**Background**

A maker of automated guided vehicles needs a drive wheel module: a left and right pair of powered wheels. The vehicle moves 2,000 kg in all on indoor factory floors and steers by the difference in speed between its two driven wheels. About 500 pairs are needed a year.

**Goals**

- Carry 700 kg on each wheel.
- Give each wheel 88 N m at 150 rpm for an hour, and 184 N m for short peaks at low speed.
- Hold the loaded vehicle on a 10 % ramp when power fails, and allow release by hand for towing.
- Report each wheel's rotation to within 1 mm of travel at the tread.
- Let a worn tyre be changed from outside, with the drive left in the vehicle and its lubricant sealed in.
- Cost no more than 2,600 euros a pair to build.

**Constraints**

- The axle line is 100 mm above the floor, and the wheels are 200 mm in diameter.
- Each module bolts to the inner face of a vertical chassis wall 10 mm thick. The two inner faces are 430 mm apart.
- Each wall has a round hole 186 mm across, centred on the axle line, and a slot 160 mm wide from it down to the wall's lower edge. Modules are lifted in from below with their wheels off, then moved outward.
- Round each hole are eight M8 threads on a 205 mm circle, four a side: 26.5° below level, level, and 26.5° and 53° above.
- The pair may be 730 mm wide over the tyres, stand 350 mm above the floor with its connectors, and weigh 60 kg.
- Supply is 48 V. Each wheel's motor is rated at 1.5 kW at its shaft. The vehicle's controller also has a 24 V output that its stop circuit cuts, and 5 V for sensors. All leads must leave upward.
- Protection is IP54, at 0 to 40 °C.

# The design

## What each wheel must stand

Along each unit's axis I measure stations from the flange's motor side, positive toward the wheel. The chassis wall then fills 15 to 25, and the tyre's middle lies at 83.

- Floor load: 7 kN. For turning I add a side force of a fifth, 1.4 kN, at the tread.
- Speed: 150 rpm on a 200 mm tyre is 1.57 m/s.
- Ramp: 2,000 × 9.81 × 0.0995 × 0.1 / 2 = 98 N m at each wheel.

## Getting 184 N m into a 200 mm wheel

| Layout | At the brief's limits | Verdict |
|---|---|---|
| Motor in the wheel, no gear | A 72 × 50 mm air gap gives 10 N m. Scaled by D²L to 170 × 140 mm it gives 156 N m, with no room left for bearings | too weak |
| Worm gear, motor across the axle | 10 × 20 × about 0.7 = 140 N m | too weak |
| One planetary stage, 20:1 | An 18-tooth sun needs a 342-tooth ring, 428 mm across at module 1.25 | too large |
| Two planetary stages inside the wheel, motor in line | 10 × 20 × 0.92 = 184 N m | chosen |

Both stages have 18, 27 and 72 teeth. The first (module 1.25) has a fixed ring and gives 1 + 72/18 = 5. The second (module 1.5) has fixed planets and turns a ring in the hub, giving 72/18 = 4. At 3,000 rpm the motor gives 150 rpm at the wheel, and 4.8 N m becomes 88 N m.

A second stage with a turning carrier would give 5:1, but nothing fixed could then stand between the planets. With fixed planets, three posts stand between them and carry a stub axle beyond. The wheel gets a bearing on each side of its middle.

## Carrying the floor load past the gears

An angular contact bearing, 110 × 140 × 16, is centred at station 46, and a 32005 taper roller bearing at 95. The taper bearing takes 7 × (83 − 46)/49 = 5.3 kN. The side force adds 1.4 × 100/49 = 2.9 kN, so 8.1 kN in all, against a dynamic rating of about 27 kN. A lock nut on the stub axle sets the preload of both.

Even if that load acts at the taper bearing's outer face, 16.5 mm from the seat's root, the 25 mm seat sees 134 N m / 1,531 mm³ = 88 MPa. The 1 mm fillet at its root about doubles that, against roughly 300 MPa that 42CrMo4 bears in fatigue even when annealed. The motor shaft carries none of the floor load.

At the wall the moment is 7 × 68 + 1.4 × 100 = 616 N m. That puts about 1.3 kN in each of the two top chassis bolts, which is little for M8.

## Fitting two motors between the walls

Each unit has 215 mm from the wall to the vehicle's middle and uses 195.3, out to the encoder's plug. The same motor bought complete, with a 30 mm coupling, would need 225.3 and not fit. I therefore buy the motor as a frameless kit, 115 × 50 mm, and cut the first sun on its shaft. The sun's tips measure 24.9 mm, so the 25 mm front bearing slides over them. The extruded housing has finned corners and is shrunk on the stator, with a pin to hold the stack.

## Holding when the power fails

At the wheel a brake would need 98 N m; on the motor shaft it needs 4.9. Six springs press a lined disc between an armature and a fixed plate. Each spring has a rate of 16.3 N/mm and is pressed 4.2 mm, so together they give about 410 N. On two faces at a mean radius of 29 mm, a friction coefficient of 0.34 gives 8 N m, or 160 N m at the wheel. The ramp needs only 0.21.

A 24 V coil pulls the armature back across a 0.2 mm gap. I estimate its pull at 650 N, still to be tested. For towing, two M4 screws through the back do the same.

## Materials and processes at 1,000 units a year

| Piece | Material | Process | What it asks of the shape |
|---|---|---|---|
| Rim, gear frame | ductile iron | sand-cast, machined | stock on the turned seats |
| Flange, rear shield | aluminium A356 | sand-cast, machined | draft and rounded roots on the shield's ribs |
| Ring gears | 42CrMo4, bought at 30 HRC | turned, broached | an open way through for the broach |
| Suns, planets, planet pins | 16MnCr5 | turned, case-hardened, ground; gears hobbed | seats left for grinding |
| Stub axle | 42CrMo4 | turned, drilled | thread relief |
| Hub cover, carrier | C45 | turned, drilled | – |
| Motor housing | 6063-T6 | extruded, bored | one section all along |
| Brake body, armature | mild steel S235 | turned and milled; laser-cut | – |
| Tyre | polyurethane rubber | poured on the rim | a ribbed seat on the rim |
| Terminal cover, block | PA6-GF30, PBT-GF30 | injection-moulded | draft, mostly 1° |

Cost decides the castings. A pressure die costs tens of thousands of euros, which would add tens of euros to each of the first year's 1,000 flanges, and the seats would still need turning.

It also decides the ring gears. The hub ring's flanks see about 450 MPa at the peak. Steel at 30 HRC bears about 750, so hardening and tooth grinding are saved. The suns and planets see roughly twice the rings' stress and are case-hardened.

## Keeping oil in and water out

A 120 mm lip seal closes the hub on a hardened sleeve, and a 25 mm seal keeps oil from the motor. O-rings seal the gear, brake and encoder joints. The upper oil plug is a breather, since a shut gear would build pressure against the shaft seal as it warms. The four M12 wheel threads are blind, so the wheel comes off with the gear shut.

## Leads and travel sensing

Three phase leads and the winding's thermistor lead leave a gasketed cover on the motor. The brake and encoder leads rise behind it. A magnet on the shaft's end faces a sensor that gives 2,048 steps a turn, or 0.015 mm at the tread. Gear backlash matters more: about 13 minutes of arc, or 0.4 mm.

## Building and servicing it

1. Build the motor on the flange: front bearing, rotor, seal, housing and rear shield, held by eight tie bolts.
2. Build the gear on its frame: second sun, first carrier, hub ring, second planets, stub axle, hub cover. Set the nut, then fit the first ring.
3. Join gear and motor, and fill with oil.
4. Build and test the brake on the bench, then slide it in as one unit.
5. Fit the encoder, wire the terminals and bolt on the wheel. It goes on last, since the module enters the chassis without it.

For a new tyre, four screws free the rim. The upper oil port ends up inside the wall's hole, so an oil change means lowering the module.

## Check against the brief

| Target | Verdict |
|---|---|
| 700 kg a wheel | to be tested: taper bearing and axle seat are worked out; main bearing, tyre, rim barrel, frame posts and stub axle plate are not, and must be before release |
| 88 and 184 N m | to be tested: both rest on 92 % gear efficiency, with no margin, so the losses of gears and seals must be worked out first; the motor's heating over the hour is to be tested too |
| 150 rpm; 48 V, 1.5 kW; 24 V and 5 V | met by the motor's rating; the brake's coil takes 24 V and the encoder 5 V |
| Hold on a 10 % ramp | 160 against 98 N m by calculation; friction to be tested |
| Release by hand | met, with two M4 screws that the vehicle must carry |
| Travel within 1 mm | met: about 0.4 mm, tyre slip apart |
| Tyre change from outside | met |
| 430 mm between walls | met: 391 used |
| Width 730, height 350 mm | met: 660 and 317 |
| Axle height, wall's hole, slot and threads, leads upward | met: 200 mm tyre, 184 mm gear housing, 156 mm hub, eight 9 mm holes; lifting needs the module 14 mm further in, and 19.7 are free; every lead turns up |
| 60 kg | estimated at 48 to 52; to be weighed |
| IP54, 0 to 40 °C | to be tested; the motor housing's two end joints are metal to metal, without O-rings, and must get these or sealant. A rise of about 60 K puts the case at 100 °C in 40 °C air |
| 2,600 euros | not costed, so the pieces have yet to be priced; sand castings, unhardened rings and the bought motor kit serve it |

Weak spots, the first three still open:

- The flange clears the floor by only 7 mm, less as the tyre wears. With 13.5 mm of rubber over the rim's ribs, it would touch before the tyre is worn out. The buyer must say what wear and floor steps to allow for; the answer isn't in yet.
- The rim's barrel is 5 mm thick between its ribs and overhangs its web by 68 mm. It must grow thicker if its stress proves too high.
- The stub axle's plate is 2.6 mm thick under its screw heads; its bending there is still to be calculated.
- The hardened gears need honing, which must be done outside.

design.py (build123d, millimetres) builds the pieces and their assembly, and ends with product, the parts list, where each made piece names the folder of its shop programs. Its other words: bodies: what moves as one, the first standing still; joins: how the copies of a body hold; joints: a tree, each at 0 in the pose drawn; stops: copies that meet at the end of a range; couples: gears, screws, belts and cables; springs: their two ends; cables: drawn only; order: each copy with the way it comes from, and how far; show: about six seconds of the product at work; stands: false if it is held, hung or bolted down; mounted: what a wall, door or bench holds; part_of: the larger machine; carries: the load of its use; yearly: how many are made in a year; spec: the ratings, loads, sizes and flows of such a product; drives: what moves each axis; tolerances: datums, sizes and fits that matter, by piece. Part 1 of 3:

FILE: design.py
"""AGV drive wheel module: a left and right pair of coaxial traction units.

A unit is drawn about its own axis, z, which runs from the motor to the wheel; y is up and z = 0 is the motor side of the flange.
Names that end in _Z are stations on that axis; a pair of stations is (motor side, wheel side).
"""

import math

from build123d import *


# ---- The pair
FLANGE_SPAN = 400  # between the motor sides of the two flanges
YEARLY = 500  # pairs

# ---- Fits and edges
EDGE, LEAD = 0.5, 1  # chamfer on an edge; chamfer that leads a seat or seal in
FIT, REGISTER = 0.04, 0.06  # off a spigot's diameter; off that of a housing's register, f7 in H7
PRESS, SEAT = 0.03, 0.01  # on a pressed shaft's diameter; on a bearing's seat, k5
SLIDE = 0.015  # off the seat of a standing bearing ring that a nut adjusts, g6
TIGHT = 0.02  # off a bore that grips a ring, pin or shank, N7
END_PLAY = 0.4  # of planets and ring; their widths and rooms are held to 0.05 or 0.1
DOWEL, DOWEL_PLAY = (3, 10), 0.2  # ISO 8734, to clock a register; on the hole of the part that comes off
PITCH = {2: 0.4, 2.5: 0.45, 3: 0.5, 4: 0.7, 5: 0.8, 6: 1, 12: 1.75}  # ISO 261 coarse
CLEAR = {2: 2.2, 2.5: 2.9, 3: 3.4, 4: 4.5, 5: 5.5, 6: 6.6, 12: 13}  # clearance holes
DRILL_POINT = 140
CORD, CORD_GROOVE_W, CORD_GROOVE_DEPTH = 2, 2.7, 1.55  # static O-rings and their grooves, ISO 3601

# ---- Wheel
TYRE_D, TYRE_Z, TYRE_SLOPE, TYRE_R = 200, (36, 130), 4, 2
RIM_D, RIM_BORE = 170, 160
TREAD_RIBS, TREAD_RIB_D, TREAD_RIB_W, TREAD_GROOVE_W = 5, 173, 10, 6  # they key the tread on the rim
RIM_STEP_D, RIM_STEP_Z = 156, 123
WEB_Z, WEB_FLAT_D, WEB_RISE = (104, 112), 132, 5
WHEEL_PILOT_D = 55
WHEEL_BOLT, WHEEL_BOLT_L, WHEEL_BOLTS, WHEEL_PCD = 12, 20, 4, 90
WHEEL_TAP = 15

# ---- Flange
FLANGE_D, FLANGE_T, FLANGE_TOP = 224, 15, 92
FLANGE_KEEL_R, FLANGE_KEEL_ANGLE = 93, 63  # the lower edges are tangent to this radius, so far below the horizontal
FLANGE_EAR_R, FLANGE_CORNER_R = 12, 3
CHASSIS_PCD, CHASSIS_HOLE, CHASSIS_STEP = 205, 9, 26.5  # M8 chassis bolts, ISO 273
COLLAR_D, COLLAR_T = 156, 8
GEAR_SPIGOT_D, GEAR_SPIGOT_L = 130, 7
GEAR_ROOM_D, GEAR_ROOM_Z = 84, 3.5  # room for the first planets' pin heads and washers
FRONT_BOSS_D, MOTOR_SPIGOT_L = 64, 3

# ---- Gear frame
FOOT_D, FOOT_END_Z = 184, 29
FRAME_SCREW, FRAME_SCREW_L, FRAME_SCREWS, FRAME_PCD = 6, 20, 8, 168
M6_COUNTERBORE = (11, 6.5)
NOTCH_W, NOTCH_FLOOR, NOTCH_R = 28, 84, 6  # round the oil plugs
PLUG_THREAD, PLUG_PITCH, PLUG_TAP, PLUG_RING = 8, 1, 10, (8, 12, 1)  # DIN 908 M8x1 on a DIN 7603 ring
VENT_D = 2  # through the upper plug, which lets the gear breathe as it warms
PORT_Z = FOOT_END_Z - PLUG_RING[1] / 2 - EDGE
CARRIER_ROOM_D, WALL_Z, WALL_BORE = 86, (34, 55), 35  # the wall between the stages
POST_D, POCKET_D, POST_LIP = 100, 47, 3  # three posts stand between the pockets of the second planets; their lips centre the stub axle
FRAME_DOWEL_R = 75
OIL_HOLE, OIL_HOLE_OFFSET = 5, 19

# ---- Gearing, 5:1 and 4:1
SUN_TEETH, PLANET_TEETH, RING_TEETH, PLANETS = 18, 27, 72, 3
PRESSURE_ANGLE, BACKLASH = 20, 0.04  # off each tooth
MODULE_1, MODULE_2 = 1.25, 1.5
ORBIT_1, ORBIT_2 = (m * (SUN_TEETH + PLANET_TEETH) / 2 for m in (MODULE_1, MODULE_2))
RATIO = (1 + RING_TEETH / SUN_TEETH) * RING_TEETH / SUN_TEETH
WASHER_T = 1
RING_1_D, RING_1_Z = 110, (7, 23)
RING_DOWEL, RING_DOWEL_PCD = (4, 16), 102  # ISO 8734
PLANET_1_W, PLANET_2_W = 14, 20
NEEDLE_1, NEEDLE_2 = (10, 14, 12), (16, 22, 16)  # HK1012, HK1616
WASHER_1_D, WASHER_2_D = 24, 29  # AS1024, AS1629
PIN_1_HEAD, PIN_1_SPIGOT = (16, 2), 8
PIN_2_SPIGOT, PIN_2_SPIGOT_L = 14, 16
PULLER_THREAD = 6  # three holes between the first planets draw the carrier off its sun
CARRIER_D, CARRIER_T, CARRIER_HUB_D, CARRIER_LIP = 80, 10, 32, (25, 2.5)
SUN_BEARING, SUN_BEARING_Z = (20, 42, 12, 27), 40  # 6004: bore, outside, width, inner ring
SUN_CLIP = (44.5, 1.75, 4.1, 5.9)  # DIN 472: groove, thickness, back, lugs
SUN_COLLAR_D, SUN_KEY = 23, (6, 6, 14, 3.5, 2.8)  # DIN 6885 A: width, height, length, depth in shaft, depth in hub
CARRIER_Z = RING_1_Z[1]
JOURNAL_L = PLANET_1_W + 2 * WASHER_T + END_PLAY
PLANET_1_Z = CARRIER_Z - (JOURNAL_L + PLANET_1_W) / 2
PLANET_2_Z = WALL_Z[1] + WASHER_T + END_PLAY / 2
POST_END_Z = WALL_Z[1] + PLANET_2_W + 2 * WASHER_T + END_PLAY
LIP_END_Z = POST_END_Z + POST_LIP
TEETH_2_Z = (WALL_Z[1] + WASHER_T / 2, WALL_Z[1] + PLANET_2_W + 1.5 * WASHER_T)
SUN_2_END_Z = CARRIER_Z + 0.5
SUN_KEY_Z = CARRIER_Z + 2 + SUN_KEY[2] / 2

# ---- Hub and main bearings
HUB_D, HUB_Z = 156, (30, 90)
HUB_SEAL = (120, 140, 7.5)
SLEEVE_BORE, SLEEVE_PRESS = 111, 0.08  # the hardened sleeve that the seal runs on
DRAIN_Z, DRAIN_SEAT, DRAIN_WAY = 64, (13, 74), (4, 63)  # the hub's drain; its seat and its way from the main bearing, each a diameter and a radius
MAIN_BEARING, MAIN_BEARING_Z = (110, 140, 16), 38  # 71822
MAIN_BALL, MAIN_BALLS, MAIN_SHOULDER_D = 8, 36, 132
COVER_SPIGOT_D, COVER_SPIGOT_L, COVER_ROOM_D, COVER_FLOOR_Z = 118, 8, 104, 85
COVER_SCREW, COVER_SCREW_L, COVER_SCREWS, COVER_PCD, COVER_TAP = 6, 16, 10, 142, 10
STUB_PLATE_D, STUB_PLATE_END_Z, STUB_ROOT = 94, 84, (32, 2)
STUB_SCREW, STUB_SCREW_L, STUB_PCD, STUB_SCREW_SPREAD, STUB_TAP = 6, 16, 80, 12, 16
LOW_HEAD, LOW_COUNTERBORE = (10, 4, 4), (11, 4)  # DIN 7984 M6: head, height, key
TAPER_BEARING, TAPER_BEARING_Z, TAPER_SHOULDER_D = (25, 47, 15), 87.5, 41  # 32005
NUT, NUT_PITCH, LOCK_WASHER_T = (25, 38, 7), 1.5, 1.25  # KM5 and MB5
NUT_RELIEF = (22.6, 3)
LOCK_WASHER = (32, 42, 13, 5)  # ring, tips, tabs and their width
TAB_SLOT = (6, 10, 10)  # width, floor from the axis, length
STUB_END_Z = 111
HUB_CAP_D, HUB_CAP_W, HUB_END_Z = 50, 7, 114

# ---- Motor
HOUSING_D, HOUSING_FLATS, HOUSING_Z = 138, 127, (-107, -COLLAR_T)
FIN_GROOVES, FIN_GROOVE_W, FIN_ROOT_D, FIN_SPAN = 10, 2.2, 125, 35
TIE_BOLT, TIE_BOLT_L, TIE_BOLTS, TIE_PCD, TIE_TAP = 4, 110, 8, 126, 9
TIE_COUNTERBORE = (7.5, 6)
TIE_CHANNEL_D = 4.8  # as extruded, ISO 273 coarse
FRONT_BORE = 110
HOUSING_DOWEL_R, HOUSING_DOWEL_ANGLE = 61.5, 255
STATOR_D, STATOR_BORE, STACK_Z, SLOTS = 115, 72, (-85, -35), 12
STATOR_SHRINK, STATOR_PIN_Z = 0.1, -75  # the housing is shrunk on at 150 C; a pin under the terminal block holds the stack however hot it runs
YOKE_BORE, TOOTH_W, TOOTH_TIP, SLOT_MOUTH = 102, 11, 2.5, 2.5
COIL_R, COIL_SIDE, COIL_END, LINK_RING = (39, 49.5), 4.6, 7.5, (80, 106, 3)
AIR_GAP, POLES, MAGNET_T, MAGNET_GAP, ROTOR_SLEEVE = 0.6, 10, 3.6, 3, 0.3
ROTOR_BORE, ROTOR_KEY, ROTOR_CLIP = 30, (8, 7, 40, 4, 3.3), (28.6, 1.5, 3.5, 5)  # DIN 6885 A, DIN 471
FRONT_BEARING, FRONT_BEARING_Z = (25, 52, 15, 33.6), -27.5  # 6205
FRONT_CLIP, FRONT_CLIP_EDGE = (55, 2, 4.7, 6.7), 4.5  # DIN 472, and the bore beyond its groove; it holds the shaft endwise
REAR_BEARING, REAR_BEARING_Z = (20, 47, 14, 28.6), -107  # 6204
WAVE_WASHER = (39.2, 46.6, 2.2, 0.6)  # bore, outside, working height, sheet
SHAFT_SEAL, SHAFT_SEAL_Z, SEAL_SHOULDER = (25, 40, 5), -11, (35, 1)
SEAL_LAND_D = 24.92  # within the seal's h11, and the front bearing passes clear of it
SUN_1_TIP_D, SUN_1_Z, NECK_D, NECK_L = 24.9, (7, 22), 19, 10  # the tips pass through bearing and seal
SHAFT_COLLAR_D, SHAFT_STEP_D, SHAFT_TAIL_D, SHAFT_END_Z = 33, 27, 12, -150

# ---- Rear shield
SHIELD_END_Z = -117
BRAKE_BOSS_D, BRAKE_BOSS_END_Z, BRAKE_BOSS_R = 100, -139, 5
BRAKE_FLOOR_Z, SHIELD_BORE = -112, 30
REAR_BOSS_D, SHIELD_POCKET_D, SHIELD_POCKET_Z = 58, 105, -108
RIBS, RIB_T, RIB_TOP_Z, PAD_D, PAD_Z, ROOT_R, CAST_DRAFT = 6, 4, -97, 12, -100, 2, 3

# ---- Brake: a closed unit, which is tested on the bench and changed as one
BRAKE_D, BRAKE_END_Z = 98, -145
BRAKE_RECESS = (68, 3.5)
BRAKE_SCREW, BRAKE_SCREW_L, BRAKE_PCD, BRAKE_COUNTERBORE = 5, 40, 80, (9.5, 5)
RELEASE_SCREW = 4  # two screws of this size pull the armature back for towing
RELEASE_PLUG, RELEASE_FLANGE, RELEASE_TAB = (4.2, 4.9, 6), (7, 1), (5, 1.5, 6)  # shuts their holes in service: tip, root, length; its flange; its pull tab
BRAKE_LEAD_Z, BRAKE_LEAD_D, BRAKE_SLEEVE_D, BRAKE_SHRINK_D, LEAD_SLOT_W = -134, 3, 6.5, 5, 8
BRAKE_LEAD_Y = (40, 71, 86, 115)  # foot and top of the sleeve, top of the shrink tube, end of the lead
BRAKE_BODY_D, BRAKE_BORE, HUB_ROOM_D, HUB_ROOM_Z = 93, 20, 30, -136
BRAKE_GAP, BRAKE_COIL = 0.2, (55, 71, 11)  # the coil pulls 650 N against 410 N of springs, and releases hot up to a gap of 0.4
BRAKE_CORD, BRAKE_GROOVE = 1.5, (1, 2, 1.15)  # O-rings on the spigot and under the encoder; a groove's start, width and depth, ISO 3601
BRAKE_RING_BORE, MOUNT_RING_BORE = 90, 23
PLATE_T, DISC_T, ARMATURE_T, PLATE_CLEAR = 3, 5, 5, 0.5
ARMATURE_D, DISC_D, LINING_BORE, DISC_PLAY, BOLT_ROOM_D = 92, 70, 46, 0.25, 6.6
SPACER_D, SPACER_SPIGOT, SPACER_PLAY, SPACER_ANGLES = 8, (5.5, 2), 0.3, (75, 195, 310)  # at uneven steps, so that the armature fits one way only
PLATE_SCREW, PLATE_SCREW_L, PLATE_TAP, PLATE_COUNTERSINK = 3, 20, 8, 6.8  # ISO 10642
BRAKE_SHAFT_D, BRAKE_HUB_FLATS, BRAKE_HUB_Z = 15, 24, (-133.5, -111.5)
BRAKE_KEY, BRAKE_CLIP = (5, 5, 20, 3, 2.3), (14.3, 1, 2.2, 3.6)  # DIN 6885 A, DIN 471
SPRINGS, SPRING_D, SPRING_WIRE, SPRING_COILS, SPRING_FREE, SPRING_POCKET, SPRING_PCD = 6, 7.2, 1.2, 6, 17.4, (7.5, 13), 81
PLATE_Z = BRAKE_FLOOR_Z - PLATE_CLEAR - PLATE_T
DISC_Z = PLATE_Z - DISC_T
ARMATURE_Z = DISC_Z - ARMATURE_T
POLE_Z = ARMATURE_Z - BRAKE_GAP
SPACER_L = DISC_T + ARMATURE_T + BRAKE_GAP
SPRING_L = SPRING_POCKET[1] + BRAKE_GAP

# ---- Encoder
ENCODER_D, MOUNT_FOOT_T, MOUNT_END_Z, CAP_END_Z = 40, 2.5, -168, -178.5
MOUNT_SCREW, MOUNT_SCREW_L, MOUNT_PCD, MOUNT_TAP = 3, 8, 49, 7
MOUNT_DOWEL_R, MOUNT_DOWEL_OUT = 17, 3  # the mount goes on one way only, so the stored commutation angle holds
CAP_SCREW, CAP_SCREW_L, CAP_PCD, CAP_NOTCH, CAP_TAP = 2.5, 10, 34, (5.5, 5.5), 6
GLAND_Z, GLAND_FLAT, GLAND_THREAD, GLAND_FLATS, GLAND_H = -173, 19, 6, 8, 10
MOUNT_BORE, BOARD_ROOM_D, CAP_BORE, CAP_WALL, CAP_SPIGOT_L = 15, 29, 24, 2, 3
CAP_CORD, CAP_GROOVE = 1, (0.7, 1.4, 0.72)  # O-ring; its groove's start, width and depth, ISO 3601
BOARD_D, BOARD_T, BOARD_Z = 28, 1, -162
BOARD_SCREW, BOARD_SCREW_L, BOARD_PCD, BOARD_TAP, BOARD_ANGLES = 2, 5, 21, 5, (0, 165)  # the board fits one way only
SOCKET, SOCKET_Y, BOARD_PLUG_H = (7, 3, 4.5), -9, 6.3  # Molex Pico-Clasp, five ways
MAGNET, MAGNET_CLEAR, SENSOR_H = (8, 3), 1, 1.1  # the sensor faces the magnet and gets 50 mT, or 39 hot at the widest gap; it needs 35 to 70
HOLDER_D, HOLDER_FLATS, HOLDER_THREAD, HOLDER_THREAD_L, HOLDER_TAP = 12, 10, 5, 8, 10
HOLDER_L = SHAFT_END_Z - BOARD_Z - SENSOR_H - MAGNET_CLEAR
MOUNT_Z = BRAKE_END_Z + BRAKE_RECESS[1]

# ---- Terminal box. Its pieces are drawn on the housing's top flat: x across, y is the station, z up
BOX_W, BOX_Y, BOX_R, BOX_WALL, BOX_DRAFT = 49, (-103, -55), 4, 2.2, 1
SKIRT_H, ROOF_H, ROOF_W, ROOF_FRONT_Y = 13.5, 22.5, 35, -74
ROOF_BEAD = (28, 1.6, 0.6)  # along the roof's front edge: length, width, height
HOOD_W, HOOD_H, HOOD_L, HOOD_R = 41, 25.5, 7.5, 6
BOX_SCREW, BOX_SCREW_L, BOX_SCREW_X, BOX_SCREW_Y = 3, 18, 19.3, (-93, -59.5)
BOX_TAP = 6.5  # blind, so that no water follows a screw into the motor
WELL_D, WELL_FLOOR, WELL_WALL = 6.2, 12, 1.4
OUTLET_W, OUTLET_H, OUTLET_DRAFT = 32, 21, 4
GASKET_T, GASKET_SQUEEZE, GASKET_RIM = 1, 0.2, 3.3
GROMMET_T, GROMMET_OVER, GROMMET_GRIP = 4, 0.4, 0.88  # thickness; oversize at its edge; each hole over its lead
WINDOW_W, WINDOW_Y, WINDOW_R = 29, (-97.5, -87), 3.5
BLOCK_W, BLOCK_Y, BLOCK_T, TERMINAL_Y, TERMINAL_D, TERMINAL_H = 42, (-84.5, -64.5), 2.5, -69.5, 8.4, 8
BARRIER = (1.4, 13, 12)  # thickness, length, height
BLOCK_SCREW, BLOCK_SCREW_L, BLOCK_SCREW_AT = 3, 8, (17.5, -80.5)
TERMINAL_SCREW, TERMINAL_SCREW_L = 4, 8
INSERT, INSERT_HEAD = (5.6, 5), (8, 1)  # the lugs are clamped on its brass head, clear of the plastic
SPRING_WASHER = (4.3, 9, 0.5)  # DIN 137, pressed flat
WINDING_LUG, PHASE_LUG = (8, 1.2, 5, 4, 12.5), (9, 1.8, 6.8, 4.8, 19)  # palm width and thickness, barrel outside and bore, length
PHASE_D, PHASE_PITCH, PHASE_Z, PHASE_TOP, BARE_END = 7.5, 11, -125, 180, (6, 9)
WINDING_LEAD_D = 4
THERMISTOR_D, THERMISTOR_Z, THERMISTOR_EXIT_H, THERMISTOR_BEND = 5, -114, 17.5, 10
ENCODER_LEAD_D = 3.2
CORE_D, CORES_D, PLUG_IN_BOOT, GLAND_THREAD_L = 0.6, 2, 8, 7
ENCODER_PLUG, ENCODER_PLUG_Y, ENCODER_WAYS = (33, 13), (30, 76, 105), 5  # Superseal 1.5; foot and top of the boot, top of the plug
THERMISTOR_PLUG, THERMISTOR_PLUG_Y, THERMISTOR_WAYS = (18, 14), (142, 188, 217), 2  # Superseal 1.5
BOOT_RIBS, BOOT_RIB_H, PLUG_RIM = 5, 0.8, (4, 0.5)  # ribs round a boot's taper; length and height of the band round a plug's mouth
TOP = HOUSING_FLATS / 2
BOX_Z = GASKET_T - GASKET_SQUEEZE
PALM_H = TERMINAL_H + WINDING_LUG[1]  # where the two lugs of a phase meet
PHASE_H = PALM_H + PHASE_LUG[2] / 2


# ---- Patterns
def polar(radius, angle):
    return radius * math.cos(math.radians(angle)), radius * math.sin(math.radians(angle))


def circle_of(pcd, count, start=0):
    return [polar(pcd / 2, start + 360 * k / count) for k in range(count)]


PLANET_ANGLES = [360 * k / PLANETS for k in range(PLANETS)]
WHEEL_HOLES = circle_of(WHEEL_PCD, WHEEL_BOLTS, 45)
CHASSIS_HOLES = [polar(CHASSIS_PCD / 2, a) for k in (-1, 0, 1, 2) for a in (k * CHASSIS_STEP, 180 - k * CHASSIS_STEP)]
FRAME_HOLES = circle_of(FRAME_PCD, FRAME_SCREWS, 180 / FRAME_SCREWS)
TIE_HOLES = circle_of(TIE_PCD, TIE_BOLTS, 180 / TIE_BOLTS)
COVER_HOLES = circle_of(COVER_PCD, COVER_SCREWS)
DOWEL_HOLES = circle_of(RING_DOWEL_PCD, 2)
PINS_1, PINS_2 = circle_of(2 * ORBIT_1, PLANETS), circle_of(2 * ORBIT_2, PLANETS)
PULLER_HOLES = circle_of(2 * ORBIT_1, PLANETS, 180 / PLANETS)
OIL_HOLES = circle_of(2 * math.hypot(ORBIT_2, OIL_HOLE_OFFSET), PLANETS, math.degrees(math.atan2(OIL_HOLE_OFFSET, ORBIT_2)))
STUB_HOLES = [polar(STUB_PCD / 2, a + 180 / PLANETS + side * STUB_SCREW_SPREAD) for a in PLANET_ANGLES for side in (-1, 1)]
BRAKE_HOLES, RELEASE_HOLES = circle_of(BRAKE_PCD, 3, 30), circle_of(BRAKE_PCD, 2)
SPRING_HOLES, SPACER_HOLES = circle_of(SPRING_PCD, SPRINGS, 45), [polar(BRAKE_PCD / 2, a) for a in SPACER_ANGLES]
MOUNT_HOLES, CAP_HOLES = circle_of(MOUNT_PCD, 2), circle_of(CAP_PCD, 2)
BOARD_HOLES, BOARD_SEATS = ([polar(BOARD_PCD / 2, turn + way * a) for a in BOARD_ANGLES] for turn, way in ((0, 1), (180, -1)))  # on the board; in the mount, where it lies turned over
FRAME_DOWEL, HOUSING_DOWEL, MOUNT_DOWEL = [(FRAME_DOWEL_R, 0)], [polar(HOUSING_DOWEL_R, HOUSING_DOWEL_ANGLE)], [(0, -MOUNT_DOWEL_R)]
BOX_HOLES = [(side * BOX_SCREW_X, y) for y in BOX_SCREW_Y for side in (-1, 1)]
BLOCK_HOLES = [(side * BLOCK_SCREW_AT[0], BLOCK_SCREW_AT[1]) for side in (-1, 1)]
PHASES = [k * PHASE_PITCH for k in (-1, 0, 1)]
GROMMET_HOLES = [(x, PHASE_H - BOX_Z, PHASE_D) for x in PHASES] + [(-PHASE_PITCH / 2, THERMISTOR_EXIT_H, THERMISTOR_D)]
UP, DOWN = (Align.CENTER, Align.CENTER, Align.MIN), (Align.CENTER, Align.CENTER, Align.MAX)
ON_TOP = Plane(origin=(0, TOP, 0), x_dir=(-1, 0, 0), z_dir=(0, 1, 0))


# ---- Sketches and cutters that several pieces use
def half_section(profile):
    """A turned piece's half section through (diameter, z) corners; a third number chamfers that corner, or rounds it if negative."""
    with BuildSketch() as sketch:
        with BuildLine():
            Polyline(*[(p[0] / 2, p[1]) for p in profile], close=True)
        make_face()
        for d, z, size in (p for p in profile if len(p) == 3):
            corner = sketch.vertices().sort_by_distance((d / 2, z))[0]
            chamfer(corner, size) if size > 0 else fillet(corner, -size)
    return Plane.XZ * sketch.sketch


def groove(d1, d2, z, width):
    """The half section of a groove between two diameters, from z upward."""
    return half_section([(d1, z), (d2, z), (d2, z + width), (d1, z + width)])


def tube(bore, outside, length, edge=0):
    corner = (edge,) if edge else ()
    with BuildPart() as part:
        revolve(half_section([(bore, 0), (outside, 0, *corner), (outside, length, *corner), (bore, length)]), axis=Axis.Z)
    return part.part


def drilled_depth(size, depth, pitch=None):
    """A blind thread is drilled on for the tap's lead."""
    return depth + 1.6 * (pitch or PITCH[size])


def tapped_hole(size, depth, flat=False):
    """The room of a blind tapped hole, from z = 0 down."""
    core, deep = size - PITCH[size], drilled_depth(size, depth)
    point = 0 if flat else core / 2 / math.tan(math.radians(DRILL_POINT / 2))
    with BuildPart() as hole:
        revolve(half_section([(0, 0), (size, 0), (size, -depth), (core, -depth), (core, -deep), (0, -deep - point)]), axis=Axis.Z)
    return hole.part


DOWEL_IN = DOWEL[1] / 2
DOWEL_TIGHT, DOWEL_LOOSE = (DOWEL[0] - TIGHT, DOWEL_IN), (DOWEL[0] + DOWEL_PLAY, DOWEL_IN + LEAD)  # diameter and depth of its two holes


def dowel_hole(d, depth):
    """The room of a blind reamed hole, from z = 0 down."""
    with BuildPart() as hole:
        Cylinder(d / 2, depth, align=DOWN)
    return hole.part


def facing(z, points, way=1):
    """Places at station z that look toward the wheel (way 1) or the motor's end (way -1)."""
    return [Location((x, y, z), (0 if way > 0 else 180, 0, 0)) for x, y in points]


def radial(z, radius, way=1):
    """A place above (way 1) or below the axis that looks outward."""
    return Location((0, way * radius, z), (-90 * way, 0, 0))


def gear_outline(module, teeth, inside=False):
    """Involute teeth with one on +x; inside: the hole of a ring gear. Tips are left long for the blank to trim."""
    pitch_r, angle = module * teeth / 2, math.radians(PRESSURE_ANGLE)
    base_r = pitch_r * math.cos(angle)
    low, high = (pitch_r - 1.1 * module, pitch_r + 1.25 * module) if inside else (pitch_r - 1.25 * module, pitch_r + 1.1 * module)
    involute = lambda a: math.tan(a) - a
    thick = math.pi * module / 2 + (BACKLASH if inside else -BACKLASH)
    half = lambda r: math.degrees(thick / 2 / pitch_r + involute(angle) - involute(math.acos(min(base_r / r, 1))))
    start, step = max(base_r, low), 360 / teeth
    with BuildSketch() as sketch:
        with BuildLine():
            for k in range(teeth):
                at = lambda r, side, tooth=k: polar(r, tooth * step + side * half(r))
                for side in (-1, 1):
                    ThreePointArc(at(start, side), at((2 * start + high) / 3, side), at(high, side))
                    if start > low:
                        Line(at(low, side), at(start, side))
                Line(at(high, -1), at(high, 1))
                Line(at(low, 1), at(low, -1, k + 1))
        make_face()
    return sketch.sketch


def tip_d(module, teeth, inside=False):
    return module * (teeth + (-2 if inside else 2))


def key_seat(key, shaft_d, z):
    """A closed keyway on the shaft's +x side, with its middle at z."""
    with BuildPart() as seat:
        with BuildSketch(Plane.YZ.offset(shaft_d / 2 - key[3])):
            with Locations((0, z)):
                SlotOverall(key[2], key[0], rotation=90)
        extrude(amount=key[1])
    return seat.part


def hub_keyway(key, bore):
    with BuildSketch() as sketch:
        Rectangle(bore / 2 + key[4], key[0], align=(Align.MIN, Align.CENTER))
    return sketch.sketch


# ---- Wheel
TREAD_SPAN = TREAD_RIBS * (TREAD_RIB_W + TREAD_GROOVE_W) - TREAD_GROOVE_W
TREAD_Z = ((sum(TYRE_Z) - TREAD_SPAN) / 2, (sum(TYRE_Z) + TREAD_SPAN) / 2)
TREAD_SEAT = [(RIM_D, TYRE_Z[0]), (RIM_D, TREAD_Z[0]), (TREAD_RIB_D, TREAD_Z[0]), (TREAD_RIB_D, TREAD_Z[1]), (RIM_D, TREAD_Z[1]), (RIM_D, TYRE_Z[1])]
TREAD_GROOVES = [TREAD_Z[0] + k * (TREAD_RIB_W + TREAD_GROOVE_W) - TREAD_GROOVE_W for k in range(1, TREAD_RIBS)]
TYRE = [*TREAD_SEAT, (TYRE_D, TYRE_Z[1] - TYRE_SLOPE, -TYRE_R), (TYRE_D, TYRE_Z[0] + TYRE_SLOPE, -TYRE_R)]


def make_tyre():
    with BuildPart() as tyre:
        revolve(half_section(TYRE), axis=Axis.Z)
        for z in TREAD_GROOVES:
            revolve(groove(RIM_D, TREAD_RIB_D, z, TREAD_GROOVE_W), axis=Axis.Z)
    return tyre.part


RIM = [*TREAD_SEAT, (RIM_BORE, TYRE_Z[1], LEAD), (RIM_BORE, RIM_STEP_Z + 2), (RIM_STEP_D, RIM_STEP_Z), (RIM_STEP_D, WEB_Z[1] + WEB_RISE, -3),
       (WEB_FLAT_D, WEB_Z[1]), (WHEEL_PILOT_D, WEB_Z[1], EDGE), (WHEEL_PILOT_D, WEB_Z[0], LEAD), (RIM_BORE, WEB_Z[0], -2), (RIM_BORE, TYRE_Z[0], LEAD)]


def make_rim():
    with BuildPart() as rim:
        revolve(half_section(RIM), axis=Axis.Z)
        for z in TREAD_GROOVES:
            revolve(groove(RIM_D, TREAD_RIB_D, z, TREAD_GROOVE_W), axis=Axis.Z, mode=Mode.SUBTRACT)
        with Locations(*facing(WEB_Z[1], WHEEL_HOLES)):
            Hole(CLEAR[WHEEL_BOLT] / 2)
    return rim.part


# ---- Hub
HUB_RING = [(HUB_D, HUB_Z[0], LEAD), (HUB_D, HUB_Z[1], EDGE), (COVER_SPIGOT_D, HUB_Z[1], LEAD), (COVER_SPIGOT_D, TEETH_2_Z[1], -EDGE),
            (tip_d(MODULE_2, RING_TEETH, True), TEETH_2_Z[1], EDGE), (tip_d(MODULE_2, RING_TEETH, True), TEETH_2_Z[0], EDGE), (MAIN_SHOULDER_D, TEETH_2_Z[0], -EDGE),
            (MAIN_SHOULDER_D, MAIN_BEARING_Z + MAIN_BEARING[2]), (MAIN_BEARING[1] - TIGHT, MAIN_BEARING_Z + MAIN_BEARING[2], -EDGE), (MAIN_BEARING[1] - TIGHT, HUB_Z[0], LEAD)]
DRAIN_TAP, DRAIN_DEPTH = 8.5, 14


def make_hub_ring():
    with BuildPart() as ring:
        revolve(half_section(HUB_RING), axis=Axis.Z)
        extrude(gear_outline(MODULE_2, RING_TEETH, inside=True), amount=HUB_Z[1], dir=(0, 0, 1), mode=Mode.SUBTRACT)
        with Locations(*facing(HUB_Z[1], COVER_HOLES)):
            add(tapped_hole(COVER_SCREW, COVER_TAP), mode=Mode.SUBTRACT)
        with Locations(radial(DRAIN_Z, DRAIN_SEAT[1], -1)):  # the drain lies under the rim
            Cylinder(DRAIN_SEAT[0] / 2, HUB_D / 2 - DRAIN_SEAT[1], align=UP, mode=Mode.SUBTRACT)
            Cylinder(PLUG_THREAD / 2, DRAIN_TAP, align=DOWN, mode=Mode.SUBTRACT)
            Cylinder((PLUG_THREAD - PLUG_PITCH) / 2, DRAIN_DEPTH, align=DOWN, mode=Mode.SUBTRACT)
        with Locations((0, -DRAIN_WAY[1], TEETH_2_Z[0])):
            Cylinder(DRAIN_WAY[0] / 2, DRAIN_Z - TEETH_2_Z[0], align=UP, mode=Mode.SUBTRACT)
    return ring.part


COVER_CORD_Z = HUB_Z[1] - COVER_SPIGOT_L + 2.5
HUB_COVER = [(HUB_D, HUB_Z[1], EDGE), (HUB_D, WEB_Z[0], 2 * LEAD), (WHEEL_PILOT_D - FIT, WEB_Z[0]), (WHEEL_PILOT_D - FIT, HUB_END_Z, LEAD), (HUB_CAP_D, HUB_END_Z, EDGE),
             (HUB_CAP_D, HUB_END_Z - HUB_CAP_W), (TAPER_BEARING[1] - TIGHT, HUB_END_Z - HUB_CAP_W, EDGE), (TAPER_BEARING[1] - TIGHT, TAPER_BEARING_Z),
             (TAPER_SHOULDER_D, TAPER_BEARING_Z), (TAPER_SHOULDER_D, COVER_FLOOR_Z, EDGE), (COVER_ROOM_D, COVER_FLOOR_Z, -EDGE),
             (COVER_ROOM_D, HUB_Z[1] - COVER_SPIGOT_L, EDGE), (COVER_SPIGOT_D - REGISTER, HUB_Z[1] - COVER_SPIGOT_L, LEAD), (COVER_SPIGOT_D - REGISTER, HUB_Z[1])]


def make_hub_cover():
    with BuildPart() as cover:
        revolve(half_section(HUB_COVER), axis=Axis.Z)
        revolve(groove(COVER_SPIGOT_D - 2 * CORD_GROOVE_DEPTH, COVER_SPIGOT_D, COVER_CORD_Z, CORD_GROOVE_W), axis=Axis.Z, mode=Mode.SUBTRACT)
        with Locations(*facing(WEB_Z[0], COVER_HOLES)):
            CounterBoreHole(CLEAR[COVER_SCREW] / 2, M6_COUNTERBORE[0] / 2, M6_COUNTERBORE[1])
        with Locations(*facing(WEB_Z[0], WHEEL_HOLES)):  # blind, so that the wheel comes off with the gear shut
            add(tapped_hole(WHEEL_BOLT, WHEEL_TAP, flat=True), mode=Mode.SUBTRACT)
    return cover.part


# ---- Gear frame and stub axle
FRAME_Z = FLANGE_T - GEAR_SPIGOT_L
FRAME_CORD_Z = FRAME_Z + 2
DOWEL_DEPTH = RING_DOWEL[1] / 2 + 1
SLEEVE_SEAT_D, SLEEVE_SEAT_END_Z = SLEEVE_BORE + SLEEVE_PRESS, MAIN_BEARING_Z - EDGE
GEAR_FRAME = [(GEAR_SPIGOT_D - REGISTER, FRAME_Z, LEAD), (GEAR_SPIGOT_D - REGISTER, FLANGE_T), (FOOT_D, FLANGE_T, EDGE), (FOOT_D, FOOT_END_Z, LEAD), (SLEEVE_SEAT_D, FOOT_END_Z, -EDGE),
              (SLEEVE_SEAT_D, SLEEVE_SEAT_END_Z - LEAD), (MAIN_BEARING[0], SLEEVE_SEAT_END_Z), (MAIN_BEARING[0], MAIN_BEARING_Z + MAIN_BEARING[2], LEAD),
              (POST_D, MAIN_BEARING_Z + MAIN_BEARING[2], -EDGE), (POST_D, LIP_END_Z, EDGE), (STUB_PLATE_D, LIP_END_Z, EDGE), (STUB_PLATE_D, POST_END_Z),
              (WALL_BORE, POST_END_Z, EDGE), (WALL_BORE, SUN_BEARING_Z + SUN_BEARING[2]),
              (SUN_BEARING[1], SUN_BEARING_Z + SUN_BEARING[2]), (SUN_BEARING[1], WALL_Z[0], LEAD), (CARRIER_ROOM_D, WALL_Z[0], -LEAD), (CARRIER_ROOM_D, RING_1_Z[1], EDGE),
              (RING_1_D, RING_1_Z[1]), (RING_1_D, FRAME_Z, LEAD)]


def clip_groove(clip, z):
    """Where a circlip's groove starts, and its width, for a clip that lies just under z."""
    width = clip[1] + (0.1 if clip[1] < 2 else 0.15)
    return z - width, width


def plug_notches():
    with BuildSketch() as sketch:
        with GridLocations(0, 2 * NOTCH_FLOOR + NOTCH_W, 1, 2):
            RectangleRounded(NOTCH_W, NOTCH_W, NOTCH_R)
    return sketch.sketch


def make_gear_frame():
    with BuildPart() as frame:
        revolve(half_section(GEAR_FRAME), axis=Axis.Z)
        revolve(groove(GEAR_SPIGOT_D - 2 * CORD_GROOVE_DEPTH, GEAR_SPIGOT_D, FRAME_CORD_Z, CORD_GROOVE_W), axis=Axis.Z, mode=Mode.SUBTRACT)
        revolve(groove(WALL_BORE, SUN_CLIP[0], *clip_groove(SUN_CLIP, SUN_BEARING_Z)), axis=Axis.Z, mode=Mode.SUBTRACT)
        with Locations(*facing(WALL_Z[1], PINS_2)):
            Cylinder(POCKET_D / 2, LIP_END_Z - WALL_Z[1], align=UP, mode=Mode.SUBTRACT)
            Hole(PIN_2_SPIGOT / 2, WALL_Z[1] - WALL_Z[0])
        with Locations(*facing(WALL_Z[1], OIL_HOLES)):
            Hole(OIL_HOLE / 2, WALL_Z[1] - WALL_Z[0])
        with Locations(*facing(POST_END_Z, STUB_HOLES)):
            add(tapped_hole(STUB_SCREW, STUB_TAP), mode=Mode.SUBTRACT)
        with Locations(*facing(FOOT_END_Z, FRAME_HOLES)):
            CounterBoreHole(CLEAR[FRAME_SCREW] / 2, M6_COUNTERBORE[0] / 2, M6_COUNTERBORE[1])
        with Locations(*facing(RING_1_Z[1], DOWEL_HOLES)):
            Cylinder((RING_DOWEL[0] - TIGHT) / 2, DOWEL_DEPTH, align=UP, mode=Mode.SUBTRACT)
        with Locations(*facing(FLANGE_T, FRAME_DOWEL, -1)):
            add(dowel_hole(*DOWEL_LOOSE), mode=Mode.SUBTRACT)
        with BuildSketch(Plane.XY.offset(FLANGE_T)):
            add(plug_notches())
        extrude(amount=FOOT_END_Z - FLANGE_T, mode=Mode.SUBTRACT)
        with Locations(radial(PORT_Z, NOTCH_FLOOR), radial(PORT_Z, NOTCH_FLOOR, -1)):  # filler and drain
            Cylinder(PLUG_THREAD / 2, PLUG_TAP, align=DOWN, mode=Mode.SUBTRACT)
            Cylinder((PLUG_THREAD - PLUG_PITCH) / 2, NOTCH_FLOOR - CARRIER_ROOM_D / 2 + 1, align=DOWN, mode=Mode.SUBTRACT)
    return frame.part


SEAL_SLEEVE = [(HUB_SEAL[0], FOOT_END_Z, EDGE), (HUB_SEAL[0], MAIN_BEARING_Z, LEAD), (SLEEVE_BORE, MAIN_BEARING_Z, EDGE), (SLEEVE_BORE, FOOT_END_Z, LEAD)]


def make_seal_sleeve():
    with BuildPart() as sleeve:
        revolve(half_section(SEAL_SLEEVE), axis=Axis.Z)
    return sleeve.part


NUT_Z = TAPER_BEARING_Z + TAPER_BEARING[2] + LOCK_WASHER_T
RELIEF_Z = NUT_Z - NUT_RELIEF[1] - EDGE
STUB_PILOT_D, STUB_SEAT_D = STUB_PLATE_D - FIT / 2, TAPER_BEARING[0] - SLIDE
STUB_AXLE = [(0, POST_END_Z), (STUB_PILOT_D, POST_END_Z, EDGE), (STUB_PILOT_D, STUB_PLATE_END_Z, EDGE), (STUB_ROOT[0], STUB_PLATE_END_Z, -LEAD), (STUB_ROOT[0], STUB_PLATE_END_Z + STUB_ROOT[1], EDGE),
             (STUB_SEAT_D, STUB_PLATE_END_Z + STUB_ROOT[1], -LEAD), (STUB_SEAT_D, STUB_END_Z, LEAD), (0, STUB_END_Z)]


def tab_slot():
    """For the lock washer's tongue."""
    with BuildSketch() as sketch:
        with Locations((TAB_SLOT[1], 0)):
            RectangleRounded(NUT[0] / 3, TAB_SLOT[0], 1.6, align=(Align.MIN, Align.CENTER))
    return sketch.sketch


def make_stub_axle():
    with BuildPart() as stub:
        revolve(half_section(STUB_AXLE), axis=Axis.Z)
        revolve(groove(NUT_RELIEF[0], NUT[1], RELIEF_Z, NUT_RELIEF[1]), axis=Axis.Z, mode=Mode.SUBTRACT)
        with Locations(*facing(STUB_PLATE_END_Z, PINS_2)):
            Hole(PIN_2_SPIGOT / 2)
        with Locations(*facing(STUB_PLATE_END_Z, STUB_HOLES)):
            CounterBoreHole(CLEAR[STUB_SCREW] / 2, LOW_COUNTERBORE[0] / 2, LOW_COUNTERBORE[1])
        with BuildSketch(Plane.XY.offset(STUB_END_Z)):
            add(tab_slot())
        extrude(amount=-TAB_SLOT[2], mode=Mode.SUBTRACT)
    return stub.part


# ---- Gears
FIRST_RING = [(RING_1_D - FIT, RING_1_Z[0], LEAD), (RING_1_D - FIT, RING_1_Z[1], LEAD), (tip_d(MODULE_1, RING_TEETH, True), RING_1_Z[1], EDGE), (tip_d(MODULE_1, RING_TEETH, True), RING_1_Z[0], EDGE)]


def make_first_ring():
    with BuildPart() as ring:
        revolve(half_section(FIRST_RING), axis=Axis.Z)
        extrude(gear_outline(MODULE_1, RING_TEETH, inside=True), amount=RING_1_Z[1], dir=(0, 0, 1), mode=Mode.SUBTRACT)
        with Locations(*facing(RING_1_Z[1], DOWEL_HOLES)):
            Hole(RING_DOWEL[0] / 2 + FIT)
    return ring.part


def planet_blank(module, width, needle):
    return [(tip_d(module, PLANET_TEETH), 0, EDGE), (tip_d(module, PLANET_TEETH), width, EDGE), (needle[1] - TIGHT, width, EDGE), (needle[1] - TIGHT, 0, EDGE)]


def planet(module, width, needle):
    with BuildPart() as gear:
        revolve(half_section(planet_blank(module, width, needle)), axis=Axis.Z)
        extrude(gear_outline(module, PLANET_TEETH), amount=width, dir=(0, 0, 1), mode=Mode.INTERSECT)
    return gear.part


def make_first_planet():
    return planet(MODULE_1, PLANET_1_W, NEEDLE_1)


def make_second_planet():
    return planet(MODULE_2, PLANET_2_W, NEEDLE_2)


PLANET_PIN = [(0, -JOURNAL_L - PIN_1_HEAD[1]), (PIN_1_HEAD[0], -JOURNAL_L - PIN_1_HEAD[1], EDGE), (PIN_1_HEAD[0], -JOURNAL_L), (NEEDLE_1[0], -JOURNAL_L), (NEEDLE_1[0], 0),
              (PIN_1_SPIGOT + PRESS, 0), (PIN_1_SPIGOT + PRESS, CARRIER_T, EDGE), (0, CARRIER_T)]


def make_first_planet_pin():
    with BuildPart() as pin:
        revolve(half_section(PLANET_PIN), axis=Axis.Z)
    return pin.part


PIN_2_END_D = PIN_2_SPIGOT - 2 * FIT
JOURNAL_2_L, PIN_2_END_L = POST_END_Z - WALL_Z[1] - END_PLAY / 2, STUB_PLATE_END_Z - WALL_Z[1] - END_PLAY
SECOND_PIN = [(0, -PIN_2_SPIGOT_L), (PIN_2_SPIGOT + PRESS, -PIN_2_SPIGOT_L, LEAD), (PIN_2_SPIGOT + PRESS, 0), (NEEDLE_2[0], 0), (NEEDLE_2[0], JOURNAL_2_L, 0.2),
              (PIN_2_END_D, JOURNAL_2_L), (PIN_2_END_D, PIN_2_END_L, LEAD), (0, PIN_2_END_L)]


def make_second_planet_pin():
    with BuildPart() as pin:
        revolve(half_section(SECOND_PIN), axis=Axis.Z)
    return pin.part


CARRIER = [(CARRIER_D, CARRIER_Z, EDGE), (CARRIER_D, CARRIER_Z + CARRIER_T, EDGE), (CARRIER_HUB_D, CARRIER_Z + CARRIER_T, -LEAD), (CARRIER_HUB_D, SUN_BEARING_Z - CARRIER_LIP[1], EDGE),
           (CARRIER_LIP[0], SUN_BEARING_Z - CARRIER_LIP[1], -EDGE), (CARRIER_LIP[0], SUN_BEARING_Z), (SUN_BEARING[0] - TIGHT, SUN_BEARING_Z, EDGE), (SUN_BEARING[0] - TIGHT, CARRIER_Z, EDGE)]


def make_carrier():
    with BuildPart() as carrier:
        revolve(half_section(CARRIER), axis=Axis.Z)
        extrude(hub_keyway(SUN_KEY, SUN_BEARING[0]), amount=SUN_BEARING_Z, mode=Mode.SUBTRACT)
        with Locations(*facing(CARRIER_Z, PINS_1, -1)):
            CounterSinkHole(PIN_1_SPIGOT / 2, PIN_1_SPIGOT / 2 + 0.4, counter_sink_angle=90)
        with Locations(*facing(CARRIER_Z, PULLER_HOLES, -1)):
            Hole(PULLER_THREAD / 2)
    return carrier.part


SECOND_SUN = [(0, SUN_2_END_Z), (SUN_BEARING[0] + SEAT, SUN_2_END_Z, EDGE), (SUN_BEARING[0] + SEAT, SUN_BEARING_Z + SUN_BEARING[2]), (SUN_COLLAR_D, SUN_BEARING_Z + SUN_BEARING[2]),
              (SUN_COLLAR_D, TEETH_2_Z[0], -EDGE), (tip_d(MODULE_2, SUN_TEETH), TEETH_2_Z[0], EDGE), (tip_d(MODULE_2, SUN_TEETH), TEETH_2_Z[1], EDGE), (0, TEETH_2_Z[1])]


def tooth_gaps(module, z0, z1):
    """What the hob takes from a sun's blank."""
    with BuildPart() as gaps:
        with BuildSketch(Plane.XY.offset(z0)):
            Circle(module * SUN_TEETH)
            add(gear_outline(module, SUN_TEETH), mode=Mode.SUBTRACT)
        extrude(amount=z1 - z0)
    return gaps.part


def make_second_sun():
    with BuildPart() as sun:
        revolve(half_section(SECOND_SUN), axis=Axis.Z)
        add(tooth_gaps(MODULE_2, TEETH_2_Z[0] - LEAD, TEETH_2_Z[1]), mode=Mode.SUBTRACT)
        add(key_seat(SUN_KEY, SUN_BEARING[0], SUN_KEY_Z), mode=Mode.SUBTRACT)
    return sun.part


# ---- Motor
NECK_Z, FRONT_SEAT_Z = SUN_1_Z[0] - NECK_L, FRONT_BEARING_Z + FRONT_BEARING[2]
ROTOR_KEY_Z, BRAKE_KEY_Z = sum(STACK_Z) / 2, sum(BRAKE_HUB_Z) / 2
MOTOR_SHAFT = [(0, SHAFT_END_Z), (SHAFT_TAIL_D, SHAFT_END_Z, EDGE), (SHAFT_TAIL_D, BRAKE_HUB_Z[0] - 3, -EDGE), (BRAKE_SHAFT_D - FIT / 2, BRAKE_HUB_Z[0] - 3, EDGE), (BRAKE_SHAFT_D - FIT / 2, BRAKE_HUB_Z[1]),
               (REAR_BEARING[0] + SEAT, BRAKE_HUB_Z[1], EDGE), (REAR_BEARING[0] + SEAT, REAR_BEARING_Z + REAR_BEARING[2]), (SHAFT_STEP_D, REAR_BEARING_Z + REAR_BEARING[2], EDGE), (SHAFT_STEP_D, STACK_Z[0] - 4, -EDGE),
               (ROTOR_BORE + PRESS, STACK_Z[0] - 4, EDGE), (ROTOR_BORE + PRESS, STACK_Z[1]), (SHAFT_COLLAR_D, STACK_Z[1]), (SHAFT_COLLAR_D, FRONT_BEARING_Z, EDGE), (FRONT_BEARING[0] + SEAT, FRONT_BEARING_Z),
               (FRONT_BEARING[0] + SEAT, FRONT_SEAT_Z), (SEAL_LAND_D, FRONT_SEAT_Z + EDGE), (SEAL_LAND_D, NECK_Z - 2), (FRONT_BEARING[0] - 2.5, NECK_Z),
               (NECK_D, NECK_Z, -LEAD), (NECK_D, SUN_1_Z[0], -LEAD), (SUN_1_TIP_D, SUN_1_Z[0], EDGE), (SUN_1_TIP_D, SUN_1_Z[1], LEAD), (0, SUN_1_Z[1])]


def make_motor_shaft():
    with BuildPart() as shaft:
        revolve(half_section(MOTOR_SHAFT), axis=Axis.Z)
        for clip, z in ((ROTOR_CLIP, STACK_Z[0]), (BRAKE_CLIP, BRAKE_HUB_Z[0])):
            revolve(groove(clip[0], SHAFT_COLLAR_D, *clip_groove(clip, z)), axis=Axis.Z, mode=Mode.SUBTRACT)
        add(tooth_gaps(MODULE_1, SUN_1_Z[0] - LEAD, SUN_1_Z[1]), mode=Mode.SUBTRACT)
        add(key_seat(ROTOR_KEY, ROTOR_BORE, ROTOR_KEY_Z), mode=Mode.SUBTRACT)
        add(key_seat(BRAKE_KEY, BRAKE_SHAFT_D, BRAKE_KEY_Z), mode=Mode.SUBTRACT)
        with Locations(*facing(SHAFT_END_Z, [(0, 0)], -1)):
            add(tapped_hole(HOLDER_THREAD, HOLDER_TAP), mode=Mode.SUBTRACT)
    return shaft.part


def flange_outline():
    tangent = polar(FLANGE_KEEL_R, -FLANGE_KEEL_ANGLE)
    ear = polar(FLANGE_D / 2, math.degrees(math.acos(2 * FLANGE_KEEL_R / FLANGE_D)) - FLANGE_KEEL_ANGLE)
    corner = polar(FLANGE_D / 2, math.degrees(math.asin(2 * FLANGE_TOP / FLANGE_D)))
    left = lambda p: (-p[0], p[1])
    with BuildSketch() as sketch:
        with BuildLine():
            ThreePointArc(left(tangent), (0, -FLANGE_KEEL_R), tangent)
            Line(tangent, ear)
            ThreePointArc(ear, (FLANGE_D / 2, 0), corner)
            Line(corner, left(corner))
            ThreePointArc(left(corner), (-FLANGE_D / 2, 0), left(ear))
            Line(left(ear), left(tangent))
        make_face()
        fillet(sketch.vertices().group_by(Axis.Y)[1], FLANGE_EAR_R)
        fillet(sketch.vertices().group_by(Axis.Y)[-1], FLANGE_CORNER_R)
    return sketch.sketch


FLANGE_FLOOR_Z = RING_1_Z[0] - END_PLAY
FRONT_BOSS_Z = clip_groove(FRONT_CLIP, FRONT_BEARING_Z)[0] - FRONT_CLIP_EDGE

FLANGE = [(FLANGE_D + 2, 0), (FLANGE_D + 2, FLANGE_T), (GEAR_SPIGOT_D, FLANGE_T, LEAD), (GEAR_SPIGOT_D, FLANGE_FLOOR_Z), (GEAR_ROOM_D, FLANGE_FLOOR_Z, EDGE), (GEAR_ROOM_D, GEAR_ROOM_Z, -LEAD),
          (SHAFT_SEAL[1], GEAR_ROOM_Z, LEAD), (SHAFT_SEAL[1], SHAFT_SEAL_Z), (SEAL_SHOULDER[0], SHAFT_SEAL_Z), (SEAL_SHOULDER[0], SHAFT_SEAL_Z - SEAL_SHOULDER[1]),
          (FRONT_BEARING[1] - 7, SHAFT_SEAL_Z - SEAL_SHOULDER[1]), (FRONT_BEARING[1] - 7, FRONT_SEAT_Z), (FRONT_BEARING[1] - TIGHT, FRONT_SEAT_Z), (FRONT_BEARING[1] - TIGHT, FRONT_BOSS_Z, LEAD),
          (FRONT_BOSS_D, FRONT_BOSS_Z, LEAD), (FRONT_BOSS_D, -COLLAR_T - MOTOR_SPIGOT_L, -3), (FRONT_BORE - REGISTER, -COLLAR_T - MOTOR_SPIGOT_L, EDGE), (FRONT_BORE - REGISTER, -COLLAR_T),
          (COLLAR_D, -COLLAR_T, LEAD), (COLLAR_D, 0, -LEAD)]


def make_flange():
    with BuildPart() as flange:
        revolve(half_section(FLANGE), axis=Axis.Z)
        extrude(flange_outline(), amount=-FRONT_BOSS_Z, both=True, mode=Mode.INTERSECT)
        revolve(groove(SHAFT_SEAL[1], FRONT_CLIP[0], *clip_groove(FRONT_CLIP, FRONT_BEARING_Z)), axis=Axis.Z, mode=Mode.SUBTRACT)
        with Locations(*facing(FLANGE_T, CHASSIS_HOLES)):
            CounterSinkHole(CHASSIS_HOLE / 2, CHASSIS_HOLE / 2 + LEAD, counter_sink_angle=90)
        with Locations(*facing(FLANGE_T, FRAME_HOLES)):
            Hole(FRAME_SCREW / 2)
        with Locations(*facing(-COLLAR_T, TIE_HOLES, -1)):
            add(tapped_hole(TIE_BOLT, TIE_TAP), mode=Mode.SUBTRACT)
        with Locations(*facing(FLANGE_T, FRAME_DOWEL)):
            add(dowel_hole(*DOWEL_TIGHT), mode=Mode.SUBTRACT)
        with Locations(*facing(-COLLAR_T, HOUSING_DOWEL, -1)):
            add(dowel_hole(*DOWEL_LOOSE), mode=Mode.SUBTRACT)
    return flange.part


def motor_outline():
    with BuildSketch() as sketch:
        Circle(HOUSING_D / 2)
        Rectangle(HOUSING_FLATS, HOUSING_FLATS, mode=Mode.INTERSECT)
    return sketch.sketch


def housing_section():
    """The extruded profile, without its bore."""
    with BuildSketch() as sketch:
        add(motor_outline())
        for corner in range(45, 360, 90):
            with PolarLocations(HOUSING_D / 2, FIN_GROOVES, corner - FIN_SPAN / 2, FIN_SPAN, endpoint=True):
                SlotOverall(HOUSING_D - FIN_ROOT_D, FIN_GROOVE_W, mode=Mode.SUBTRACT)
        with Locations(*TIE_HOLES):
            Circle(TIE_CHANNEL_D / 2, mode=Mode.SUBTRACT)
    return sketch.sketch


STATOR_SEAT_D, STATOR_PIN_R = STATOR_D - STATOR_SHRINK, TOP - EDGE
HOUSING = [(HOUSING_D + 2, HOUSING_Z[0]), (HOUSING_D + 2, HOUSING_Z[1]), (FRONT_BORE, HOUSING_Z[1], EDGE), (FRONT_BORE, STACK_Z[1]), (STATOR_SEAT_D, STACK_Z[1]),
           (STATOR_SEAT_D, STACK_Z[0]), (STATOR_D, STACK_Z[0] - LEAD), (STATOR_D, HOUSING_Z[0], EDGE)]


def window():  # the winding's leads come up here
    with BuildSketch() as sketch:
        with Locations((0, sum(WINDOW_Y) / 2)):
            RectangleRounded(WINDOW_W, WINDOW_Y[1] - WINDOW_Y[0], WINDOW_R)
    return sketch.sketch


def make_motor_housing():
    with BuildPart() as housing:
        revolve(half_section(HOUSING), axis=Axis.Z)
        extrude(housing_section(), amount=HOUSING_Z[0], dir=(0, 0, 1), mode=Mode.INTERSECT)
        with BuildSketch(ON_TOP):
            add(window())
        extrude(amount=-TOP / 2, mode=Mode.SUBTRACT)
        with Locations(*[ON_TOP.location * Pos(x, y) for x, y in BOX_HOLES + BLOCK_HOLES]):
            add(tapped_hole(BOX_SCREW, BOX_TAP), mode=Mode.SUBTRACT)
        with Locations(radial(STATOR_PIN_Z, TOP)):
            add(dowel_hole(DOWEL_TIGHT[0], DOWEL[1]), mode=Mode.SUBTRACT)
        with Locations(*facing(HOUSING_Z[0], HOUSING_DOWEL, -1), *facing(HOUSING_Z[1], HOUSING_DOWEL)):
            add(dowel_hole(*DOWEL_TIGHT), mode=Mode.SUBTRACT)
    return housing.part


SHIELD_SPIGOT_Z = HOUSING_Z[0] + MOTOR_SPIGOT_L
REAR_BOSS_Z, WAVE_Z = REAR_BEARING_Z + REAR_BEARING[2], REAR_BEARING_Z - WAVE_WASHER[2]
LEAN = math.tan(math.radians(CAST_DRAFT))
SHIELD_HOLLOW = [(REAR_BOSS_D, REAR_BOSS_Z), (REAR_BOSS_D + 2 * LEAN * (REAR_BOSS_Z - SHIELD_POCKET_Z), SHIELD_POCKET_Z, -2), (SHIELD_POCKET_D - 1, SHIELD_POCKET_Z, -2), (SHIELD_POCKET_D, SHIELD_SPIGOT_Z)]
SHIELD = [(STATOR_D - REGISTER, SHIELD_SPIGOT_Z, EDGE), (STATOR_D - REGISTER, HOUSING_Z[0]), (HOUSING_D + 2, HOUSING_Z[0]), (HOUSING_D + 2, SHIELD_END_Z), (BRAKE_BOSS_D, SHIELD_END_Z, -BRAKE_BOSS_R),
          (BRAKE_BOSS_D, BRAKE_BOSS_END_Z, EDGE), (BRAKE_BODY_D, BRAKE_BOSS_END_Z, EDGE), (BRAKE_BODY_D, BRAKE_FLOOR_Z), (SHIELD_BORE, BRAKE_FLOOR_Z, EDGE), (SHIELD_BORE, WAVE_Z),
          (REAR_BEARING[1], WAVE_Z), (REAR_BEARING[1], REAR_BOSS_Z, LEAD), *SHIELD_HOLLOW]


def shield_ribs():
    """Six ribs from the bearing boss to the rim, and three pads for the brake's screws, as cast."""
    floor, foot, run = SHIELD_POCKET_Z - 0.1, SHIELD_POCKET_Z - 1, (REAR_BOSS_D / 2 - 2, SHIELD_POCKET_D / 2 + 1)
    with BuildPart() as rib:
        for r, top in zip(run, (RIB_TOP_Z, SHIELD_SPIGOT_Z - 0.5)):
            with BuildSketch(Plane.YZ.offset(r)) as section:
                flank = [(RIB_T / 2 + 2 * ROOT_R, foot), (RIB_T / 2 + 2 * ROOT_R, floor), (RIB_T / 2, floor), (RIB_T / 2 - LEAN * (top - floor), top)]
                Polygon(*flank, *[(-y, z) for y, z in reversed(flank)], align=None)
                fillet(section.vertices().sort_by_distance((0, floor))[:2], ROOT_R)
        loft()
    with BuildPart() as pad:
        root = PAD_D + 2 * LEAN * (PAD_Z - floor)
        revolve(half_section([(0, foot), (root + 4 * ROOT_R, foot), (root + 4 * ROOT_R, floor), (root, floor, -ROOT_R), (PAD_D, PAD_Z), (0, PAD_Z)]), axis=Axis.Z)
    with BuildPart() as ribs:
        with PolarLocations(0, RIBS):
            add(rib.part)
        with Locations(*BRAKE_HOLES):
            add(pad.part)
    return ribs.part


def make_rear_shield():
    with BuildPart() as shield:
        revolve(half_section(SHIELD), axis=Axis.Z)
        add(shield_ribs())
        extrude(motor_outline(), amount=BRAKE_BOSS_END_Z, dir=(0, 0, 1), mode=Mode.INTERSECT)
        with Locations(*facing(SHIELD_END_Z, TIE_HOLES, -1)):
            CounterBoreHole(CLEAR[TIE_BOLT] / 2, TIE_COUNTERBORE[0] / 2, TIE_COUNTERBORE[1])
        with Locations(*facing(BRAKE_FLOOR_Z, BRAKE_HOLES, -1)):
            Hole(BRAKE_SCREW / 2)
        with Locations(*facing(HOUSING_Z[0], HOUSING_DOWEL)):
            add(dowel_hole(*DOWEL_LOOSE), mode=Mode.SUBTRACT)
        with BuildSketch(Plane.XZ.offset(-BRAKE_PCD / 2)):  # the brake slides in with its lead
            with Locations((0, BRAKE_LEAD_Z - BRAKE_SLEEVE_D / 2)):
                SlotCenterToCenter(BRAKE_SLEEVE_D, LEAD_SLOT_W, rotation=90)
        extrude(amount=-BRAKE_BOSS_D / 4, mode=Mode.SUBTRACT)
    return shield.part


# ---- Brake
BRAKE_SPIGOT_D, BRAKE_CORD_Z = BRAKE_BODY_D - 2 * FIT, POLE_Z - BRAKE_GROOVE[0] - BRAKE_GROOVE[1]
